**Background**

Small garages and tyre dealers use floor-mounted manual tyre changers on which the wheel stands still. With irons alone, fitting a tyre is slow and scratches alloy rims. They need a duck head attachment: a shaped head, carried from the changer's centre post, that is walked round the rim to lift the tyre's bead off or feed it on. We expect to sell 4,000 a year through small dealers.

**Goals**

- Serve 16 to 21 inch car wheels in one full, unbroken turn.
- Bear a bead force of 1,000 N wherever tyre or rim touches the head, without yielding.
- Adjust to each wheel without tools. Settings hold against the same 1,000 N, with no more than 150 N of hand force on any control.
- Leave no marks on alloy rims.
- Let the user replace the worn head alone, with hand tools.
- Weigh no more than 5 kg, as it is lifted on and off the post for every wheel.
- Cost no more than 40 euros to make.

**Constraints**

- The post is 48 mm in diameter and stands 260 mm clear above the flat top of the steel centring cone. Neither may be altered or worn.
- Rims have J flanges, 17.5 mm high, with an R9.5 curl and an R6.5 heel. Their edge radius runs from 220 mm (16 inch) to 287 mm (21 inch).
- Depending on the wheel, the rim's upper edge lies between 70 mm below and 50 mm above the cone's top.
- The head's fixing follows the trade's two-bolt pattern: M6, 70 ± 0.3 mm apart.
- It works in unheated garages, among water, road salt and tyre soap.

## Design

**What the wheel asks for**

The head has three things to find: a radius between 220 and 287 mm, a height within a 120 mm band, and the right angle to the rim. Then it has to hold 1,000 N while someone walks it round. The worst cases for the frame are the bead pressing down on the head about 300 mm from the post, which gives 300 N·m at the post, and the bead pulling the head inward, far below whatever carries it.

Height could be set at the post, with a stop collar under the pivot. But of the 260 mm of free post, 120 mm would go to travel and some 20 mm to the collar, which leaves a 120 mm bearing. The 300 N·m would then load each end with 2.5 kN, and 2 mm of play would let the head tip 5 mm. I keep the pivot at one height and give it nearly the whole post: a sleeve 235 mm long. Each end sees 1.3 kN, and the same play tips the head about 2.5 mm. The sleeve is 60 x 5 mm tube, whose 50 mm bore gives that play as it comes. It has no stop and no fastening, so it turns freely and lifts off. When the bead pushes upward during mounting, the head's lip under the rim holds everything down. A loose 3 mm acetal ring keeps the sleeve's foot off the cone.

**Two slides, two levers**

Radius comes from a carrier that slides along a horizontal arm; height and angle come from a stem that slides and turns in the carrier. The stem stands beside the arm, 45 mm from its axis, so that the arm can run past it. This offset makes the direction from stem to post change by almost 4° between 16 and 21 inch wheels. A square stem could not follow, and the head would stand a few millimetres off the rim at one end of its groove. So the stem is round.

The arm must be square. A bead force on the bulb acts about 110 mm to the side of the arm, which is 110 N·m of twist. On a 32 mm round arm a 6 kN clamp with friction of 0.2 on two faces holds only 2 × 0.2 × 6 kN × 16 mm = 38 N·m.

The arm is 32 x 32 x 3 mm tube. With the rim 84 mm below the cone's top, an inward 1,000 N acts 306 mm below the arm's axis: 306 N·m on a section modulus of 2,820 mm³ is 109 MPa. A pull at the finger, 150 mm to the side, also bends the arm sideways and adds at most 150 N·m / 2,820 mm³ = 53 MPa at the corners. The stem is 40 x 3 mm tube; 276 mm below the collar the same force gives 276 N·m / 3,000 mm³ = 92 MPa. Solid bars would be stiffer, but a solid stem alone weighs 2.7 kg against 0.76 kg, and the limit is 5 kg. I choose S355, as the studs press locally on thin walls.

The carrier is a 62 mm length of 40 x 3 mm square tube with an upright collar welded to its side. Its 34 mm inside leaves 1.8 mm of play on the coated arm, which the clamp takes up. The collar needs a closer fit, because its play is magnified at the head. A stock tube with a 42 mm bore would leave 1.8 mm on the coated stem, and over a 58 mm collar the head would rock up to 10 mm each way at the lowest setting. Bored to 40.7 mm, the play is 0.5 mm and the rock at most 3 mm.

Each slide is locked by an M8 stud. The carrier's 3 mm wall would hold 2.4 turns of thread and the collar's fewer than four, so the walls get 9 mm clearance holes and 12 mm tall nuts welded over them. The hand's 150 N at 60 mm is 9 N·m; with friction of 0.2 at thread and tip, the effective radius is about 1.5 mm and the stud presses with 6 kN. Two friction faces then hold 2.4 kN. The stem blocks a full swing of the lower lever, so it is an adjustable one, whose handle is pulled out 3.5 mm and set back; the upper is the same part. I buy them complete: at 8,000 a year, my own die casting would work against the 40 euros.

**A head that spares the rim**

A metal head would need a plastic facing against alloy rims, which is a second part to make and fit. I mould the whole head in PA6-GF30; the steel core that the check below asks for is a second part after all, but moulded in, it needs no fitting. A groove on the wheel's side takes the rim's edge between a ledge above and a lip below. The lip reaches 11 mm under the flange, because 17.5 mm less the R6.5 heel leaves just that. The groove is curved to 250 mm; at either end of the wheel range it departs from the rim by about 1.4 mm over 70 mm to each side. On the front, a finger goes under the bead, a bulb lifts it over the rim and a sloping tail feeds it down. A window of about 90 x 19 mm lets the iron reach the bead.

Solid, the bulb would be over 20 mm thick. Cooling time goes with the square of thickness, so it would take some 18 times as long as a 4.7 mm wall, and it would sink. I core the head from the wheel's side with 0.6° of draft, and leave unbroken rails between the slots for the rim to slide on. This serves the price but costs more strength than the brief allows, as the check below shows. One slide from above forms the flange's recess and the holes.

The head hangs from an 8 mm steel flange by two M6 screws. An inward 1,000 N, 59 mm below the flange, pries over its 23.6 mm half width: 2.5 kN, at worst in one screw. Between screw and stem that bends the plate with 2.5 kN × 15 mm / 372 mm³ = 101 MPa. Steel spacers through the 16 mm deck carry the screws' preload, so the nylon cannot creep and loosen them. The stem is open at the top, so it drains through flange and deck.

**Making and assembling it**

All the tubes are sawn from stock. The arm's inner end is milled to a saddle, and the sleeve's foot is turned. Flange and ring are laser cut, which needs no tool. Arm goes to sleeve, collar and nuts to carrier, flange to stem, all by welding; the collar is bored afterwards, since welding pulls it out of round. The weldments are powder coated with threads and the carrier's bores masked. Then the carrier goes onto the arm, the levers go in, the head is screwed to the flange, and the stem enters the collar from below, as the flange cannot pass through it. The user drops ring and sleeve over the post.

**Check against the brief**

- **Wheel range and full turn:** met. The stem must stand 185 to 252 mm from the post's axis, and the carrier gives 76 to 327 mm. Unhooking the lip uses 11 mm of the outer reserve; the rest is spare length.
- **Rim height:** met, from at least 84 mm below the cone's top to at least 62 mm above, wherever the lower lever points. The 40 mm screws stand 7 mm above their nuts and set the upper stop against the lower lever; 50 mm screws would take 10 mm of this travel.
- **1,000 N, frame:** away from the studs and welds, tubes and flange stay near 160 MPa or below, against a yield of 355 MPa. The studs' local pressure and the welds are to be tested. Above about 66 N·m of twist (6 kN × 11 mm) or 186 N·m of tipping (6 kN × 31 mm) the arm starts to lift off its flat in the carrier, and the stud has to carry more than its clamp force, up to 150 N·m / 11 mm = 14 kN. Round the stud's 6.4 mm tip that shears the arm's 3 mm wall with 14 kN / 60 mm² = 230 MPa, and S355 yields in shear at about 205 MPa: missed. Before release the arm needs a thicker wall or a pressure strip under the stud, to be worked out and then tested.
- **1,000 N, head:** missed in part. Damp PA6-GF30 bears about 110 MPa. I estimate up to 106 MPa with the load on the bulb, but about 130 MPa when the finger's tip is pulled inward and 125 MPa in the bar under the window if the rim bears evenly along the lip; if it bore at mid-window alone, the stress would be over twice that. There is no proven margin for fatigue, and a hard pull on a tyre iron could overload the deck and the ledge's edge locally. A finger that breaks under a stretched bead can throw the iron at the user, so before release a steel core inside the nylon must carry finger, bulb and the bar under the window from the two screws. Its steel and section, and the sections of deck and ledge, have to be worked out for the iron's pull and a rim bearing at mid-window alone, within the bar's height of some 6 mm and the 0.7 kg still free.
- **Holding the settings:** sliding is met by calculation, 2.4 kN at 150 N of hand force; the clamp force is to be tested. Against turning, the stem's clamp holds 48 N·m and the bulb can bring 65 N·m and the finger over 100 N·m, so on its own it misses. In use the rim backs the groove and stops the turn. Before release the buyer has to say whether that is enough; if not, a clamp that grips the stem all round must replace the stud, and has to hold the finger's load with soap on the stem and 150 N at the handle.
- **No tools for adjustment:** met, as the two hand levers lock radius, height and angle.
- **No marks on rims:** only nylon touches them; to be tested with grit and soap.
- **Replaceable head, bolt pattern:** met with two screws at 70 mm; the ± 0.3 mm is to be checked on mouldings.
- **Post and cone:** fit met, wear missed. The sleeve and ring take 238 of the 260 mm, and steel does not run on the cone, but the steel sleeve does rub on the post. Before release, an acetal bush in each end of the sleeve must keep them apart; only 1 mm is free on each side, so its wall and the sleeve's bore have to be worked out, and the wear tested.
- **Garage environment:** coating, zinc plating and the drain serve it; to be tested. The masked bores and threads are still bare steel, which road salt will rust; a protection that keeps their fit and grip has to be chosen before release.
- **Mass:** met at 4.3 kg without the steel core, the bushes, the arm's thicker wall or strip and any stronger stem clamp; with them it is to be checked.
- **Cost:** not costed, so the 40 euros aren't shown; parts, welding, coating, assembly and the mould's share have to be priced before release. Stock tube, bought levers, a cored moulding and a mould with one slide serve it; the steel core, the bushes and the arm's thicker wall or strip add to it.

design.py (build123d, millimetres) builds the pieces and their assembly, and ends with product, the parts list, where each made piece names the folder of its shop programs. Its other words: bodies: what moves as one, the first standing still; joins: how the copies of a body hold; joints: a tree, each at 0 in the pose drawn; after: joints that move first; holds_by: the pair that keeps a setting, or hand, or load; lifts_off: kept on by its weight, or free to be pulled out; stops: copies that meet at the end of a range; order: each copy with the way it comes from, and how far; show: about six seconds of the product at work; stands: false if it is held, hung or bolted down; mounted: what a wall, door or bench holds; comes_out: pulls right out; hosted: borne by the machine named in part_of; part_of: the larger machine; carries: the load of its use; yearly: how many are made in a year; spec: the ratings, loads, sizes and flows of such a product; turn: leaves its place by turning.

FILE: design.py
"""Duck head attachment for a manual tire changer, 16 to 21 inch wheels."""
import math
from itertools import pairwise

from build123d import *


# Stem and flange; the stem stands on the z axis
STEM_D, STEM_WALL, STEM_L, EDGE = 40, 3, 278, 0.5
STEM_LIFT = 89.7  # until a head screw meets the lower lever
FLANGE_L, FLANGE_W, FLANGE_END, FLANGE_CORNER, APEX_R, FLANGE_TOP = 90, 50, 16, 1.5, 20, 87
FLANGE_T, DRAIN_D = 8, 8  # the stem drains through flange and deck
SCREW_PITCH = 70  # the standard two-bolt duck head
SCREW_D, SCREW_HOLE, SCREW_L = 6, 6.6, 40
WASHER_T, SPACER_D, SPACER_HOLE = 3, 10, 10.1  # steel spacers in the deck take the screws' preload off the nylon

# Carrier
CARRIER_Z = 250.1
COLLAR_D, COLLAR_L = 50, 58
COLLAR_BORE = 40.7  # 0.5 of play on the coated stem
SLEEVE_A, SLEEVE_WALL, SLEEVE_R = 40, 3, 7
SLEEVE_L, BOSS_HOLE = 62, 9
BOSS_AF, BOSS_L = 13, 12  # an M8 nut 1.5 d high, in the sizes of DIN 6330

# Arm and pivot
ARM_A, ARM_WALL, ARM_R, ARM_OVERHANG = 32, 3, 5, 65
PIVOT_Y, PIVOT_L, PIVOT_ABOVE = 290, 235, 24
PIVOT_D, PIVOT_WALL, LEAD_IN = 60, 5, 2  # the bore takes the stand's 48 mm post
RING_T = 3  # a loose thrust washer on the post, between the sleeve and the stand's cone

# Clamp lever, a catalogue part; heights from the stud's shoulder
STUD_D, STUD_PITCH, STUD_L, STUD_POINT, INSERT_D, INSERT_EDGE = 8, 1.25, 20, 0.8, 13, 1
NECK_D, NECK_L = 6.4, 2  # thread relief
INSERT_L, KEEPER_D, LEVER_PLAY, PULL = 17, 5.5, 0.3, 3.5
KEEPER_HEAD_D, KEEPER_HEAD_H, KEEPER_HEAD_R, KEEPER_KEY, KEEPER_KEY_L = 9.5, 2.8, 2, 3, 2  # the screw that keeps the handle on
HUB_D, HUB_FOOT_D, HUB_TOP_D, HUB_Z, HUB_STEP, HUB_TOP = 17.5, 17.1, 14, 10.5, 21.5, 28.5
LEVER_L, LEVER_RISE, LEVER_ROOT_W, LEVER_TIP_W, LEVER_TIP_R, LEVER_EDGE = 64, 13.5, 13.5, 9.5, 2.8, 1.2
LEVER_UNDERSIDE = [(9.5, HUB_STEP), (53, 36.5), (55.5, 35.5), (LEVER_L, 38)]
PANEL, PANEL_RIM, PANEL_DEPTH = (9, 29), 3, 0.5  # sunk in the handle's outer face

# Duck head: x along the rim, the wheel toward +y, z up.
# A row is a section through heel, nose, crease and brow, and how much its heel and nose are rounded.
HEAD_ROWS = [
    ((-115, 18, 26), (-115, 18, 31), (-115, 24, 31.5), (-115, 26, 41), 3),  # finger's tip
    ((-114, -10, 26), (-114, -10, 31), (-114, 4, 31.5), (-114, 20, 41), 3),
    ((-112, -23, 25), (-112, -23, 34.5), (-112, 4, 35), (-112, 20, 44.5), 4),
    ((-109, -27.5, 23), (-109, -27.5, 36.5), (-109, 4, 37), (-109, 20, 46.5), 4),  # hook
    ((-105, -28, 22), (-105, -28, 37), (-105, 4, 37.5), (-105, 20, 46), 4),
    ((-101, -23, 20.5), (-101, -23, 36), (-101, 4, 37), (-101, 20, 46), 4),  # finger
    ((-94, -24.5, 17.5), (-94, -24.5, 35.5), (-94, 4, 36.5), (-94, 20, 46), 4),
    ((-85, -29, 15), (-85, -29, 34.5), (-85, 4, 36), (-85, 20, 48), 4),
    ((-77, -32, 12.5), (-77, -32, 34), (-76, 0, 35.5), (-73, 20, 55), 4),
    ((-73, -38, 10), (-74, -40, 33.5), (-66, -4, 38), (-61.5, 16, 68), 7),  # bulb
    ((-67, -45, 6.5), (-69, -49, 31), (-62.5, -14, 42), (-60, 2, 73), 10),
    ((-59, -46, 5), (-60, -51, 31), (-61, -22, 43), (-58.5, -11, 76.5), 10),
    ((-51, -42, 5), (-51, -48, 30), (-53, -27, 42), (-54, -16, 78), 9),
    ((-43, -32, 3.5), (-43, -41, 28), (-43, -32, 36), (-43, -22, 78), 4),
    ((-32, -32, 3), (-32, -36.5, 25), (-32, -35.5, 32), (-32, -27.5, 78), 2),  # wall and lip
    ((-16, -35, 2.5), (-16, -40, 25), (-16, -39, 32), (-16, -32, 78), 2),
    ((3, -38, 1.6), (3, -42, 25), (3, -41, 32), (3, -34, 78), 2),
    ((20, -36, 2), (20, -40.5, 25), (20, -39.5, 32), (20, -32.5, 78), 2),
    ((34, -33, 2.5), (34, -38.5, 25), (33, -37, 32), (33, -29.5, 78), 2),
    ((44, -33, 2.5), (44, -42, 28), (43, -34, 38), (43, -26, 78), 3),  # tail
    ((50, -42, 4.5), (50, -46, 29), (50, -31, 43), (50, -23, 78), 8),
    ((62, -42, 4.5), (62, -47, 32), (59, -26, 49), (58, -18, 78), 8),
    ((75, -41, 6), (74, -47, 34), (67, -21, 53), (65, -13, 78), 8),
    ((80.5, -38, 8.5), (82.5, -42, 29), (71, -17, 51), (68, -9, 75), 8),
    ((82, -29, 8), (83.5, -29, 26), (72, -10, 48), (69, -2, 71), 8),  # tail's end
    ((83, -5, 6), (85, -5, 26), (73.5, 4, 48), (70, 10, 71), 8),
    ((86, 18, 4), (86, 18, 26), (86, 20, 48), (86, 22, 71), 8),
]
CREASE_ROUND, BROW_ROUND, TOP_DRAFT, DRAFT, HEAD_REAR = 3, 4, 2, 1, 32
UNDER_SLOPE, UNDER_Y, UNDER_Z = 11, -14, 1  # the underside falls toward the wheel and thickens the lip, but not below this point
WINDOW_AT, WINDOW_L, WINDOW_H, WINDOW_R, WINDOW_FROM, HEAD_EDGE = (0, 17.5), 90.5, 20, 3.2, -55, 1.5
SEAT_L, SEAT_W, SEAT_END, SEAT_CORNER, SEAT_POINT, SEAT_TOP = 104, 60, 21, 8, 0.6, 85
RECESS_L, RECESS_W, RECESS_Z = 94, 51.5, FLANGE_TOP - FLANGE_T
RIM_R, GROOVE_X, GROOVE_Y, GROOVE_Z = 250, 8, -35, (8.8, 28)  # curved like the flange of an 18 inch rim
LIP, LIP_SLOPE, LIP_RAMP = 11, 8, 0.7  # it hooks under a J flange, short of the R6.5 heel; its ends fall away as lead-ins
LIP_Z = 1.4
LIP_HAUNCH = 0.38  # the share of the lip that its root's fillet takes, inside the J flange's R9.5 curl
BACK_ROWS = [  # x, and how far lip and ledge stand out from the groove
    (-125, 2, 1), (-108, 2, 1), (-88, 2, 5), (-80, 3, 7), (-74, 4, 8), (-64, LIP, 9), (-54, LIP, 10), (-35, LIP, 12),
    (-10, LIP, 14), (20, LIP, 14), (50, LIP, 13), (66, LIP, 12), (76, LIP, 12), (86, 6, 9), (100, 2, 6),
]
LEDGE_TOP, BACK_TOP = 37, (2, 51)  # from the ledge the back slopes up to the deck (y, z)
BACK_ROUNDS = (3, 3, 3, 3, 2, 3, 3)  # from the lip's nose upward
DECK_T, GUSSET_FOOT, GUSSET_SLOPE = 16, (-6, 45), 27  # the gussets run on to the deck's rear edge
DECK_Z = RECESS_Z - DECK_T

# Pockets (x, z), cored from the wheel's side so that no wall is too thick to mould
HEAD_WALL = 4.7  # down to 3.8 where the bulb curves most
CORE_FRONT, CORE_DRAFT, CORE_R = -46, 0.6, 1.3  # the pockets' sizes hold at this y
BAY_FOOT, BAY_TOP = 31.5, DECK_Z - 0.4
BAYS = [  # on each side, between the gussets; the second takes the screw's head
    [(5.8, BAY_FOOT), (21.5, BAY_FOOT), (21.5, BAY_TOP), (17.2, BAY_TOP)],
    [(25.2, BAY_FOOT), (54.5, BAY_FOOT), (45, BAY_TOP), (25.2, BAY_TOP)],
]
CELL_FOOT, CELL_TOP, CELL_WEB = 67.3, 74.2, 3.6  # the deck: two plates, and webs over the washers
CELL_WEBS_X = (-56.5, -43.5, -35, -26.5, -11, 0, 11, 26.5, 35, 43.5, 53.5, 65.5)
POCKETS = [
    *[[(side * x, z) for x, z in bay] for bay in BAYS for side in (-1, 1)],
    *[[(a + CELL_WEB / 2, CELL_FOOT), (b - CELL_WEB / 2, CELL_FOOT), (b - CELL_WEB / 2, CELL_TOP), (a + CELL_WEB / 2, CELL_TOP)] for a, b in pairwise(CELL_WEBS_X)],
    [(-2, BAY_FOOT), (2, BAY_FOOT), (13.5, BAY_TOP), (-13.5, BAY_TOP)],
    [(58.3, BAY_FOOT), (74.7, BAY_FOOT), (66.3, 48), (65, BAY_TOP), (48.8, BAY_TOP)],  # tail
]
BULB_POCKET = [(-64, BAY_FOOT), (-58.3, BAY_FOOT), (-48.8, BAY_TOP), (-56.3, BAY_TOP), (-57.5, 47), (-61.5, 39), (-64, 36.5)]
TOE_AT, TOE_R, TOE_H = (-57, -26.8), 10, 2.3  # that pocket ends in a blunt, round toe under the skin

# Slots (x, z) with rounded mouths core bulb, tail and finger
SLOT_R, MOUTH_R = 1.6, 0.8
WEB_T, WEB_R, WEB_BACK = 3.2, 1, 1.9  # the webs stand back, so that the rim's edge slides on unbroken rails
LOW, MIDDLE, HIGH = (8.1, 15), (18.3, 20.8), (24.6, 27.8)  # foot and top of each row
TAIL_WEBS_X = (54, 60, 66, 72)
RAIL_SLOTS = [  # row, its ends at foot and top, and where the webs stand
    (MIDDLE, (-71.3, -48.8), (-71.3, -48.8), (-63, -57.2)), (MIDDLE, (48.8, 77.5), (48.8, 77.5), TAIL_WEBS_X),
    (HIGH, (-63.8, -49), (-63.8, -45), (-59, -53)), (HIGH, (49, 77.2), (46, 77.2), TAIL_WEBS_X),
]
SLIT_W, SLITS_X = 1.8, (-66.6, -61.1, -55.4, -49.6, 49.6, 55, 60.4, 65.8, 71.2)  # the low row: narrow, so that the lip's fillet runs through between them
SLITS = [(-71.3, 12), *[(x, LOW[0]) for x in SLITS_X], (76.3, 10.5)]  # x and foot; shorter where the underside rises
SLOTS = [
    *[[(x - SLIT_W / 2, foot), (x + SLIT_W / 2, foot), (x + SLIT_W / 2, LOW[1]), (x - SLIT_W / 2, LOW[1])] for x, foot in SLITS],
    [(-70.7, HIGH[0]), (-67.4, HIGH[0]), (-67.4, 31.3), (-70.7, 31.3)],  # the finger's root
    [(-96, 23), (-74, 16), (-73.7, 21.5), (-96, 25.3)],  # finger
    [(-96, 29), (-73.7, 24.8), (-73.7, 31), (-96, 31.5)],
    [(-108.5, 26.3), (-99, 23.5), (-99, 31.7), (-108.5, 32)],
]

HEAD_TURN, STEM_LEVER_TURN, ARM_LEVER_TURN = -6, 14, 31
ARM_LEVER_SWING = 144.5  # each way from +x, until the handle meets the stem

STEM_Z = FLANGE_TOP - LIP_Z
COLLAR_X = (STEM_D - COLLAR_BORE) / 2  # the stem is pressed against the collar's far wall
ARM_X = COLLAR_X + (COLLAR_D + SLEEVE_A) / 2
ARM_Z = CARRIER_Z + SLEEVE_A / 2 - SLEEVE_WALL - ARM_A / 2  # the arm is pressed against the sleeve's upper wall
ARM_L = PIVOT_Y + ARM_OVERHANG  # from the open end to the pivot's axis
PIVOT_Z = ARM_Z + PIVOT_ABOVE - PIVOT_L
SCREWS_X = (-SCREW_PITCH / 2, SCREW_PITCH / 2)
UP = (Align.CENTER, Align.CENTER, Align.MIN)
DOWN = (Align.CENTER, Align.CENTER, Align.MAX)


def tan(degrees):
    return math.tan(math.radians(degrees))


def ring(d, wall):
    with BuildSketch() as section:
        Circle(d / 2)
        Circle(d / 2 - wall, mode=Mode.SUBTRACT)
    return section.sketch


def square_ring(side, wall, r):
    with BuildSketch() as section:
        RectangleRounded(side, side, r)
        RectangleRounded(side - 2 * wall, side - 2 * wall, r - wall, mode=Mode.SUBTRACT)
    return section.sketch


def diamond(length, width, end, corner, point=0):
    """The blunt diamond of flange and seat; point lets its ends stand out in the middle, for draft."""
    x = length / 2 - point
    half = [(length / 2, 0)] * bool(point) + [(x, end / 2), (0, width / 2), (-x, end / 2)]
    with BuildSketch() as outline:
        Polygon(*half, *[(-u, -v) for u, v in half], align=None)
        fillet(outline.vertices().filter_by(lambda v: abs(v.Y) > end), APEX_R)
        fillet(outline.vertices().filter_by(lambda v: math.isclose(abs(v.X), x)), corner)
    return outline.sketch


# Frame


def make_stem():
    with BuildPart() as stem:
        extrude(ring(STEM_D, STEM_WALL), STEM_L)
        chamfer(stem.edges().group_by(Axis.Z)[-1], EDGE)
    return stem.part


def make_flange():
    with BuildPart() as flange:
        extrude(diamond(FLANGE_L, FLANGE_W, FLANGE_END, FLANGE_CORNER), FLANGE_T)
        with GridLocations(SCREW_PITCH, 0, 2, 1):
            Hole(SCREW_HOLE / 2)
        Hole(DRAIN_D / 2)
    return flange.part


def make_collar():
    with BuildPart() as collar:
        extrude(ring(COLLAR_D, (COLLAR_D - COLLAR_BORE) / 2), COLLAR_L / 2, both=True)
        with BuildSketch(Plane.YZ):
            Circle(BOSS_HOLE / 2)
        extrude(amount=-COLLAR_D, mode=Mode.SUBTRACT)
    return collar.part


def make_square_sleeve():
    with BuildPart() as sleeve:
        extrude(Plane.XZ * square_ring(SLEEVE_A, SLEEVE_WALL, SLEEVE_R), SLEEVE_L / 2, both=True)
        Cylinder(BOSS_HOLE / 2, SLEEVE_A, align=DOWN, mode=Mode.SUBTRACT)
    return sleeve.part


def make_arm():
    """Its origin is on the pivot's axis."""
    with BuildPart() as arm:
        extrude(Plane.XZ * square_ring(ARM_A, ARM_WALL, ARM_R), ARM_L)
        chamfer(arm.edges().group_by(Axis.Y)[0], EDGE)
        Cylinder(PIVOT_D / 2, 2 * ARM_A, mode=Mode.SUBTRACT)  # saddle
    return arm.part


def make_pivot_sleeve():
    with BuildPart() as pivot:
        extrude(ring(PIVOT_D, PIVOT_WALL), PIVOT_L)
        for side, size in ((0, LEAD_IN), (-1, EDGE)):
            chamfer(pivot.edges().group_by(Axis.Z)[0].sort_by(SortBy.RADIUS)[side], size)
    return pivot.part


def make_thrust_ring():
    with BuildPart() as thrust:
        extrude(ring(PIVOT_D, PIVOT_WALL), RING_T)
    return thrust.part


# Duck head


def eased(rows):
    """Two rows between each pair, so that a loft runs gently from one to the next."""
    return [rows[0], *[[a + (b - a) * t for a, b in zip(*pair)] for pair in pairwise(rows) for t in (0.25, 0.75)], rows[-1]]


def rounded(corners, sizes):
    """Two control points for each inner corner."""
    return [at + (to - at) * min(r / (to - at).length, 0.3) for before, at, after, r in zip(corners, corners[1:], corners[2:], sizes) for to in (before, after)]


def curve(points):
    spans = len(points) - 3
    return Edge.make_bspline(points, [0, 0, 0, *range(spans + 1), spans, spans, spans], 3)


def head_section(heel, nose, crease, brow, rounding):
    """Control points of one section: from the rear along the underside, up the front and back over the top."""
    fall = min(tan(UNDER_SLOPE), (heel[2] - UNDER_Z) / max(UNDER_Y - heel[1], 1))
    under, over = (Vector(x, HEAD_REAR, z + slope * (HEAD_REAR - y)) for (x, y, z), slope in ((heel, -fall), (brow, tan(TOP_DRAFT))))
    front = rounded([under, *map(Vector, (heel, nose, crease, brow)), over], (rounding, rounding, CREASE_ROUND, BROW_ROUND))
    return [under, front[0] + (under - front[0]) * 0.1, *front, front[-1] + (over - front[-1]) * 0.1, over]


def along(before, at, after):
    """The direction of a line of control points at one of them."""
    return (at - before).normalized() + (after - at).normalized()


def inset(before, section, after):
    """A section moved in by one wall, square to the skin. Behind the head it opens out."""
    inner = [at + HEAD_WALL * along(*section[n - 1:n + 2]).cross(along(before[n], at, after[n])).normalized() for n, at in enumerate(section[1:-1], 1)]
    return [Vector(inner[0].X, HEAD_REAR, -HEAD_REAR / 4), *inner, Vector(inner[-1].X, HEAD_REAR, inner[-1].Z + HEAD_REAR / 2)]


def lofted(sections):
    return Solid.make_loft([Wire([curve(p), Edge.make_line(p[-1], p[0])]) for p in eased(sections)])


def groove_y(x):
    return GROOVE_Y + RIM_R - math.sqrt(RIM_R**2 - (x - GROOVE_X) ** 2)


def back_section(x, lip, ledge):
    """One section of the wheel's side: up the lip's nose, round the rim's groove, over the ledge and up to the deck."""
    (floor, roof), (back, deck), low, high = GROOVE_Z, BACK_TOP, -HEAD_REAR, SEAT_TOP + HEAD_REAR
    y, haunch = groove_y(x), LIP_HAUNCH * lip
    fall = lip * tan(LIP_SLOPE) + (LIP - lip) * LIP_RAMP
    corners = [Vector(x, *at) for at in (
        (y + lip, low), (y + lip, floor - fall), (y + haunch, floor - LIP_HAUNCH * fall), (y, floor + haunch), (y, roof),
        (y + ledge, roof + ledge * tan(DRAFT)), (y + ledge, LEDGE_TOP), (back, deck), (back, high))]
    closing = Wire.make_polygon([corners[-1], (x, 2 * HEAD_REAR, high), (x, 2 * HEAD_REAR, low), corners[0]], close=False)
    return Wire([curve([corners[0], *rounded(corners, BACK_ROUNDS), corners[-1]]), *closing.edges()])


def head_behind(ruled=False):
    """All that lies on the wheel's side of the head."""
    return Solid.make_loft([back_section(*row) for row in eased(BACK_ROWS)], ruled)


def head_seat():
    """Border and deck, on a wedge from which the pockets carve the gussets."""
    with BuildPart() as seat:
        extrude(Pos(Z=SEAT_TOP) * diamond(SEAT_L, SEAT_W, SEAT_END, SEAT_CORNER, SEAT_POINT), GROOVE_Z[1] - SEAT_TOP)
        split(bisect_by=Plane((0, *GUSSET_FOOT), z_dir=(0, -tan(GUSSET_SLOPE), 1)))
    return seat.part


def head_inside():
    """What lies one wall behind the skin; at both ends it runs out to a flat section."""
    skin = [head_section(*corners, max(rounding, BROW_ROUND)) for *corners, rounding in HEAD_ROWS[1:-2]]
    inner = list(map(inset, skin, skin[1:], skin[2:]))
    first, last = ([Vector(HEAD_ROWS[end][0][0], p.Y + 2 * HEAD_WALL, p.Z) for p in inner[end]] for end in (0, -1))
    return lofted([first, *inner, last])


def cored(outlines, r):
    """Pockets at their full depth, drafted from their mouths."""
    depth = SEAT_W / 2 - CORE_FRONT
    with BuildPart() as pockets:
        with BuildSketch(Plane.XZ.offset(-SEAT_W / 2)) as mouths:
            for outline in outlines:
                Polygon(*outline, align=None)
            offset(amount=depth * tan(CORE_DRAFT), kind=Kind.INTERSECTION)
            fillet(mouths.vertices(), r)
        extrude(amount=depth, taper=CORE_DRAFT)
    return pockets.part


def head_hollow():
    """The pockets between the ribs; the bulb's has its toe."""
    with BuildPart() as bulb:
        with Locations((*TOE_AT, BAY_FOOT)):
            Cylinder(TOE_R, 2 * TOE_H, rotation=(DRAFT, 0, 0))
        fillet(bulb.edges().sort_by(Axis.Z)[-1], CORE_R)
        add(head_inside())
        add(cored([BULB_POCKET], CORE_R), mode=Mode.INTERSECT)
    return bulb.part + (cored(POCKETS, CORE_R) & head_inside())


def rail_slot(row, at_foot, at_top, webs):
    """One slot along the rim, less its webs, which have round noses and filleted feet."""
    with BuildPart() as slot:
        add(cored([[*[(x, row[0]) for x in at_foot], *[(x, row[1]) for x in at_top[::-1]]]], SLOT_R))
        with BuildSketch() as plan:
            with Locations([(x, groove_y(x) - WEB_BACK) for x in webs]):
                Trapezoid(WEB_T - 2 * CORE_FRONT * tan(CORE_DRAFT), -CORE_FRONT, 90 - CORE_DRAFT, align=(Align.CENTER, Align.MAX))
            fillet(plan.vertices(), WEB_R)
        extrude(amount=BAY_FOOT, mode=Mode.SUBTRACT)
        fillet(slot.edges(Select.NEW).filter_by(lambda edge: edge.center().Y > CORE_FRONT + WEB_R), WEB_R)
    return slot.part


def head_slots():
    """All that opens into the rim's groove."""
    return (cored(SLOTS, SLOT_R) + [rail_slot(*slot) for slot in RAIL_SLOTS]) & head_inside()


def head_recess():
    """The flange's recess, the spacers' holes and the drain."""
    with BuildPart() as recess:
        extrude(Pos(Z=RECESS_Z) * diamond(RECESS_L, RECESS_W, FLANGE_END, FLANGE_CORNER), FLANGE_T, taper=-DRAFT)
        with BuildSketch(Plane.XY.offset(DECK_Z - EDGE)):
            Circle(DRAIN_D / 2)
            with GridLocations(SCREW_PITCH, 0, 2, 1):
                Circle(SPACER_HOLE / 2)
        extrude(amount=DECK_T + EDGE, taper=-CORE_DRAFT)
    return recess.part

def make_duck_head():
    """Every edge that meets rim or tire is rounded: first the slots' mouths, then round the back, then round the window."""
    with BuildPart() as head:
        add(lofted([head_section(*row) for row in HEAD_ROWS]))
        add(head_behind(), mode=Mode.SUBTRACT)
        add(head_seat())
        add(head_hollow(), mode=Mode.SUBTRACT)
        add(head_recess(), mode=Mode.SUBTRACT)
        add(head_slots(), mode=Mode.SUBTRACT)
        fillet(head.edges(Select.NEW), MOUTH_R)
        fillet(head.edges().sort_by(SortBy.LENGTH)[-1], HEAD_EDGE)
        with BuildSketch(Plane.XZ.offset(-WINDOW_FROM)), Locations(WINDOW_AT):
            RectangleRounded(WINDOW_L, WINDOW_H, WINDOW_R)
        extrude(amount=2 * WINDOW_FROM, taper=DRAFT, mode=Mode.SUBTRACT)
        fillet(head.edges(Select.NEW), HEAD_EDGE)
    return head.part

# Bought parts


def make_lever_stud():
    """The lever's fixed part: stud, insert and retaining screw. Its serration and spring are left out"""
    with BuildPart() as stud:
        Cylinder(INSERT_D / 2, INSERT_L, align=UP)
        fillet(stud.edges().sort_by(Axis.Z)[0], INSERT_EDGE)
        Cylinder(NECK_D / 2, NECK_L, align=DOWN)
        with Locations((0, 0, -NECK_L)):
            Cylinder(STUD_D / 2, STUD_L - NECK_L, align=DOWN)
        chamfer(stud.edges().sort_by(Axis.Z)[0], STUD_POINT)
        Cylinder(KEEPER_D / 2, HUB_TOP, align=UP)
        with Locations((0, 0, HUB_TOP)):
            Cylinder(KEEPER_HEAD_D / 2, KEEPER_HEAD_H, align=UP)
        fillet(stud.edges().sort_by(Axis.Z)[-1], KEEPER_HEAD_R)
        with BuildSketch(Plane.XY.offset(HUB_TOP + KEEPER_HEAD_H)):
            RegularPolygon(KEEPER_KEY / 2, 6, major_radius=False)
        extrude(amount=-KEEPER_KEY_L, mode=Mode.SUBTRACT)
    return stud.part


def lever_face():
    """The handle's sloping outer face."""
    return Plane((0, 0, HUB_TOP), x_dir=(1, 0, tan(LEVER_RISE)), z_dir=(-tan(LEVER_RISE), 0, 1))


def lever_plan(start, end, inset=0):
    """The handle's arm from above, between two distances from the axis."""
    half = [(x, (LEVER_ROOT_W + (LEVER_TIP_W - LEVER_ROOT_W) * x / LEVER_L) / 2 - inset) for x in (end, start)]
    return [*half, *[(x, -y) for x, y in half[::-1]]]


def lever_side():
    """The handle's arm from the side, with the bead at its tip."""
    with BuildSketch() as side:
        Polygon((0, HUB_STEP), *LEVER_UNDERSIDE, *[(x, HUB_TOP + 0.1 + x * tan(LEVER_RISE)) for x in (LEVER_L, 0)], align=None)
        fillet(side.vertices().group_by(Axis.X)[-1], LEVER_TIP_R)
    return side.sketch


def make_lever_handle():
    rim, crown = (HUB_D / 2, HUB_STEP), (HUB_TOP_D / 2, HUB_TOP + KEEPER_HEAD_H)
    with BuildPart() as hub:
        with BuildSketch(Plane.XZ):
            with BuildLine():
                Polyline(crown, (0, crown[1]), (0, HUB_STEP), rim)
                TangentArc(rim, crown, tangent=(-tan(DRAFT), 1))
            make_face()
        revolve()
        split(bisect_by=lever_face(), keep=Keep.BOTTOM)
        fillet(hub.faces().sort_by(Axis.Z)[-1].edges(), LEVER_EDGE)
        with BuildSketch(Plane.XY.offset(HUB_STEP)):
            Circle(HUB_FOOT_D / 2)
        extrude(amount=HUB_Z - HUB_STEP, taper=DRAFT)
    with BuildPart() as handle:
        with BuildSketch(Plane.XY.offset(HUB_STEP)):
            Polygon(*lever_plan(0, LEVER_L + 1), align=None)
        extrude(amount=LEVER_L / 2, taper=DRAFT)
        split(bisect_by=lever_face(), keep=Keep.BOTTOM)
        fillet(handle.faces().sort_by(Axis.Z)[-1].edges().sort_by(SortBy.LENGTH)[-2:], LEVER_EDGE)
        extrude(Plane.XZ * lever_side(), HUB_D, both=True, mode=Mode.INTERSECT)
        add(hub.part)
        with BuildSketch(lever_face()):
            Polygon(*lever_plan(*PANEL, PANEL_RIM), align=None)
        extrude(amount=-PANEL_DEPTH, mode=Mode.SUBTRACT)
        for d, z, length in ((INSERT_D, 0, INSERT_L), (KEEPER_D, 0, HUB_TOP), (KEEPER_HEAD_D, HUB_TOP - PULL, HUB_TOP)):
            with Locations((0, 0, z)):
                Cylinder((d + LEVER_PLAY) / 2, length, align=UP, mode=Mode.SUBTRACT)
    return handle.part


def hexagon(across, height):
    """A nut's body, with its corners chamfered on both ends."""
    with BuildPart() as body:
        Cylinder(across * 0.6, height, align=UP)
        chamfer(body.edges().filter_by(GeomType.CIRCLE), across * 0.1)
        with BuildSketch():
            RegularPolygon(across / 2, 6, major_radius=False)
        extrude(amount=height, mode=Mode.INTERSECT)
    return body.part


def make_boss_nut():
    with BuildPart() as nut:
        add(hexagon(BOSS_AF, BOSS_L))
        Hole(STUD_D / 2)
    return nut.part


def make_flange_nut(across=10, height=6, skirt_d=14.2, skirt_t=1.1):
    """DIN 6923 M6."""
    with BuildPart() as nut:
        add(hexagon(across, height))
        Cylinder(skirt_d / 2, skirt_t, align=UP)
        with Locations((0, 0, skirt_t)):
            Cone(skirt_d / 2, SCREW_D / 2, 1.5 * skirt_t, align=UP)
        Hole(SCREW_D / 2)
    return nut.part


def make_head_screw(head_d=10, key=5, key_l=3.3):
    """ISO 4762 M6."""
    with BuildPart() as screw:
        Cylinder(SCREW_D / 2, SCREW_L, align=DOWN)
        Cylinder(head_d / 2, SCREW_D, align=UP)
        chamfer(screw.edges().group_by(Axis.Z)[0] + screw.edges().group_by(Axis.Z)[-1], SCREW_D / 10)
        with BuildSketch(Plane.XY.offset(SCREW_D)):
            RegularPolygon(key / 2, 6, major_radius=False)
        extrude(amount=-key_l, mode=Mode.SUBTRACT)
    return screw.part


def make_washer(d=17, bore=6.4):
    """DIN 7349 M6"""
    with BuildPart() as washer:
        extrude(ring(d, (d - bore) / 2), WASHER_T)
    return washer.part


def make_spacer(bore=6.4):
    with BuildPart() as spacer:
        extrude(ring(SPACER_D, (SPACER_D - bore) / 2), DECK_T)
    return spacer.part


head_place = Pos(Z=-LIP_Z) * Rot(Z=HEAD_TURN)
levers = [
    Pos(-STEM_D / 2 - STUD_L, 0, CARRIER_Z) * Rot(Y=-90) * Rot(Z=90 - STEM_LEVER_TURN),
    Pos(ARM_X, 0, ARM_Z - ARM_A / 2 - STUD_L) * Rot(X=180) * Rot(Z=-ARM_LEVER_TURN),
]

if __name__ == "__main__":
    boss, stud, handle = make_boss_nut(), make_lever_stud(), make_lever_handle()
    screw, washer, spacer, nut = make_head_screw(), make_washer(), make_spacer(), make_flange_nut()
    assembly = Compound(children=[
        Pos(ARM_X, PIVOT_Y, PIVOT_Z) * make_pivot_sleeve(),  # Pivot sleeve-1
        Pos(ARM_X, PIVOT_Y, PIVOT_Z - RING_T) * make_thrust_ring(),  # Thrust ring-1
        Pos(ARM_X, PIVOT_Y, ARM_Z) * make_arm(),  # Arm-1
        Pos(ARM_X, 0, CARRIER_Z) * make_square_sleeve(),  # Square sleeve-1
        Pos(COLLAR_X, 0, CARRIER_Z) * make_collar(),  # Collar-1
        Location((COLLAR_X - COLLAR_D / 2, 0, CARRIER_Z), (0, -90, 0)) * boss,  # Boss nut-1
        Location((ARM_X, 0, CARRIER_Z - SLEEVE_A / 2), (180, 0, 0)) * boss,  # Boss nut-2
        Pos(Z=STEM_Z) * make_stem(),  # Stem-1
        head_place * Pos(Z=RECESS_Z) * make_flange(),  # Flange-1
        head_place * make_duck_head(),  # Duck head-1
        *[head_place * Pos(x, 0, DECK_Z) * spacer for x in SCREWS_X],  # Spacer
        *[head_place * Pos(x, 0, DECK_Z - WASHER_T) * washer for x in SCREWS_X],  # Washer
        *[head_place * Location((x, 0, DECK_Z - WASHER_T), (180, 0, 0)) * screw for x in SCREWS_X],  # Head screw
        *[head_place * Pos(x, 0, FLANGE_TOP) * nut for x in SCREWS_X],  # Flange nut
        *[lever * stud for lever in levers],  # Lever stud
        *[lever * handle for lever in levers],  # Lever handle
    ])


def on_head(at):
    return list((head_place * Pos(*at)).position)


def on_lever(n, x, z):
    return list((levers[n - 1] * Pos(x, 0, z)).position)


def thread(male, d, pitch, start, end):
    return {"male": male, "d": d, "pitch": pitch, "from": [0, 0, start], "to": [0, 0, end]}


RED = "#a81424 paint"
RED_STEEL = {"material": "structural steel S355", "finish": RED}  # S235 walls would be near yield under a clamp
LEVER = {"bought": f"adjustable clamping lever, size 63, M{STUD_D} x {STUD_L} (GN 300 type)"}
LEVERS = [(1, "stem", [-1, 0, 0]), (2, "arm", [0, 0, -1])]  # copy, what it clamps, and its way out
RADIUS_IN = PIVOT_Y - (PIVOT_D + SLEEVE_L) / 2
STUD_REACH = BOSS_L + (COLLAR_D - STEM_D) / 2 - COLLAR_X  # from the stem to the nut's outer face
INDEX = {"stem": [-180, 180], "arm": [ARM_LEVER_TURN - ARM_LEVER_SWING, ARM_LEVER_TURN + ARM_LEVER_SWING]}
UNSCREW = {
    "stem": {"range": [0, 360 * STUD_REACH / STUD_PITCH], "comes_out": True},
    "arm": {"range": [0, INDEX["arm"][1]]},  # one stroke; with the handle set back after each, this stud comes out too
}
BEAD_FORCE, HAND_FORCE, HAND_AT = 1000, 150, (60, 40)
BULB, TAIL, FINGER = [-62, -38, 36], [66, -40, 37], [-105, -10, 37]  # where the bead lies on them
LIP_ROOT = [-58, -18.5, 7.7]  # mounting, the rim's flange bears here and holds the arm down

product = {
    "name": "Duck head attachment for a manual tire changer",
    "yearly": 4000,
    "pieces": {
        "Pivot sleeve": {"folder": "pivot_sleeve", **RED_STEEL},
        "Arm": {"folder": "arm", **RED_STEEL},
        "Square sleeve": {"folder": "square_sleeve", **RED_STEEL},
        "Collar": {"folder": "collar", **RED_STEEL},
        "Stem": {"folder": "stem", **RED_STEEL},
        "Flange": {"folder": "flange", **RED_STEEL},
        "Thrust ring": {"folder": "thrust_ring", "material": "acetal (POM)", "finish": "grey plastic"},
        "Duck head": {"folder": "duck_head", "material": "PA6-GF30", "finish": "#661a20 plastic"},
        "Lever handle": {**LEVER, "material": "zinc", "finish": "black paint"},
        "Lever stud": {**LEVER, "material": "steel", "finish": "blackened steel", "threads": [thread(True, STUD_D, STUD_PITCH, -NECK_L, -STUD_L)]},
        "Boss nut": {"bought": f"tall hexagon nut M8 x {BOSS_L}, unplated", "material": "mild steel S235", "finish": RED, "threads": [thread(False, STUD_D, STUD_PITCH, 0, BOSS_L)]},
        "Head screw": {"bought": f"ISO4762 M6x{SCREW_L}", "finish": "zinc steel"},
        "Spacer": {"bought": f"spacer sleeve for M6, {SPACER_D} x {DECK_T}", "material": "steel", "finish": "zinc steel"},
        "Washer": {"bought": "DIN 7349 thick washer M6", "material": "steel", "finish": "zinc steel"},
        "Flange nut": {"bought": "DIN 6923 serrated flange nut M6", "material": "steel", "finish": "zinc steel", "threads": [thread(False, SCREW_D, 1, 0, 6)]},
    },
    "bodies": {
        "stand": ["Thrust ring-1"],  # post and cone belong to the changer
        "arm": ["Pivot sleeve-1", "Arm-1"],
        "carrier": ["Square sleeve-1", "Collar-1", "Boss nut-1", "Boss nut-2"],
        "stem": ["Stem-1", "Flange-1", "Duck head-1", *[f"{piece}-{n}" for piece in ("Spacer", "Washer", "Head screw", "Flange nut") for n in (1, 2)]],
        **{f"{name} stud": [f"Lever stud-{n}"] for n, name, _ in LEVERS},
        **{f"{name} handle": [f"Lever handle-{n}"] for n, name, _ in LEVERS},
    },
    "joins": [  # MIG fillet welds all round, made before coating; their beads are left off the pieces
        ["Arm-1", "Pivot sleeve-1", "weld"], ["Collar-1", "Square sleeve-1", "weld"], ["Stem-1", "Flange-1", "weld"],
        ["Boss nut-1", "Collar-1", "weld"], ["Boss nut-2", "Square sleeve-1", "weld"],
    ],
    "joints": [
        {"name": "swing", "type": "hinge", "on": "stand", "moves": "arm", "at": [ARM_X, PIVOT_Y, PIVOT_Z], "axis": [0, 0, 1], "hosted": True, "lifts_off": True},
        {"name": "radius", "type": "slide", "on": "arm", "moves": "carrier", "at": [ARM_X, 0, ARM_Z], "axis": [0, 1, 0], "comes_out": True,
         "range": [SLEEVE_L / 2 - ARM_OVERHANG, RADIUS_IN], "after": {"arm clamp": 60}, "holds_by": ["Lever stud-2", "Arm-1"]},
        {"name": "height", "type": "turn-slide", "on": "carrier", "moves": "stem", "at": [0, 0, CARRIER_Z], "axis": [0, 0, 1], "comes_out": True,
         "range": {"slide": [CARRIER_Z + STUD_D - STEM_Z - STEM_L, STEM_LIFT], "turn": [-180, 180]}, "after": {"stem clamp": 90}, "holds_by": ["Lever stud-1", "Stem-1"]},
        *[{"name": f"{name} clamp", "type": "screw", "on": "carrier", "moves": f"{name} stud", "at": on_lever(n, 0, 0), "axis": way,
           "pitch": STUD_PITCH, **UNSCREW[name]} for n, name, way in LEVERS],
        *[{"name": f"{name} lever", "type": "turn-slide", "on": f"{name} stud", "moves": f"{name} handle", "at": on_lever(n, 0, 0), "axis": way,
           "range": {"slide": [0, PULL], "turn": INDEX[name]}, "after": {f"{name} lever.slide": PULL}, "holds_by": [f"Lever handle-{n}", f"Lever stud-{n}"]} for n, name, way in LEVERS],
    ],
    "stops": [
        {"joint": "radius", "at": RADIUS_IN, "between": ["Square sleeve-1", "Pivot sleeve-1"]},
        {"joint": "height.slide", "at": STEM_LIFT, "between": ["Head screw-2", "Lever handle-2"]},
        *[{"joint": joint, "at": at, "between": ["Lever handle-2", "Stem-1"]} for joint, at in [("arm clamp", INDEX["arm"][1]), *[("arm lever.turn", end) for end in INDEX["arm"]]]],
        *[{"joint": f"{name} lever.slide", "at": at, "between": [f"Lever handle-{n}", f"Lever stud-{n}"]} for n, name, _ in LEVERS for at in (0, PULL)],
    ],
    "order": [
        {"put": ["Pivot sleeve-1"]},
        {"put": ["Arm-1"], "from": [0, -1, 0], "travel": 30},
        {"group": "carrier", "steps": [
            {"put": ["Square sleeve-1"]},
            {"put": ["Collar-1"], "from": [-1, 0, 0], "travel": 30},
            *[{"put": [f"Boss nut-{n}"], "from": way, "travel": 30} for n, _, way in LEVERS]]},
        {"put": ["@carrier"], "from": [0, -1, 0], "travel": 110},
        *[{"put": [f"Lever stud-{n}", f"Lever handle-{n}"], "from": way, "travel": 30} for n, _, way in LEVERS],
        {"group": "stem", "steps": [
            {"put": ["Flange-1"]},
            {"put": ["Stem-1"], "from": [0, 0, 1], "travel": 30},
            {"put": ["Duck head-1"], "from": [0, 0, -1], "travel": 30},
            {"put": ["Spacer-1", "Spacer-2"], "from": [0, 0, -1], "travel": 90},
            {"put": ["Washer-1", "Washer-2"], "from": [0, 0, -1], "travel": 80},
            {"put": ["Head screw-1", "Head screw-2"], "from": [0, 0, -1], "travel": 110},
            {"put": ["Flange nut-1", "Flange nut-2"], "from": [0, 0, 1], "travel": 30}]},
        {"put": ["@stem"], "from": [0, 0, -1], "travel": 160},
        {"put": ["Thrust ring-1"], "from": [0, 0, -1], "travel": 30},
    ],
    "show": [
        {"move": {"arm clamp": 60, "stem clamp": 90}, "seconds": 0.7},
        {"move": {"radius": 80, "height.slide": -50, "height.turn": -4}, "seconds": 1.5},
        {"move": {"arm clamp": 0, "stem clamp": 0}, "seconds": 0.7},
        {"move": {"swing": 360}, "seconds": 3.5},
    ],
    "carries": [{"on": ["Duck head-1"], "newtons": BEAD_FORCE}],  # the lifted bead presses the head down
    "spec": {
        "size": [None, None, STEM_Z + STEM_L], "grams": 4300,
        "mates": [["Duck head-1", f"holes {SCREW_PITCH}"]],
        "loads": [
            {"on": "Duck head-1", "newtons": BEAD_FORCE, "way": [0, 1, 0], "at": on_head([-65, -40, 20])},  # the bead pulls the bulb inward; in use the rim backs the groove and stops the stem's turn
            {"on": "Duck head-1", "newtons": BEAD_FORCE, "way": [0, 0, 1], "at": on_head([-62, -32, 4])},  # mounting, it runs under the bulb
            *[{"on": "Duck head-1", "newtons": BEAD_FORCE, "way": [0, 0, -1], "at": on_head(at)} for at in (BULB, TAIL, FINGER, LIP_ROOT)],
            *[{"on": f"Lever handle-{n}", "newtons": HAND_FORCE, "way": list(levers[n - 1].y_axis.direction), "at": on_lever(n, *HAND_AT)} for n, _, _ in LEVERS],
        ],
    },
    "stands": False,
    "mounted": ["Thrust ring-1"],
    "part_of": "manual tire changer",
}
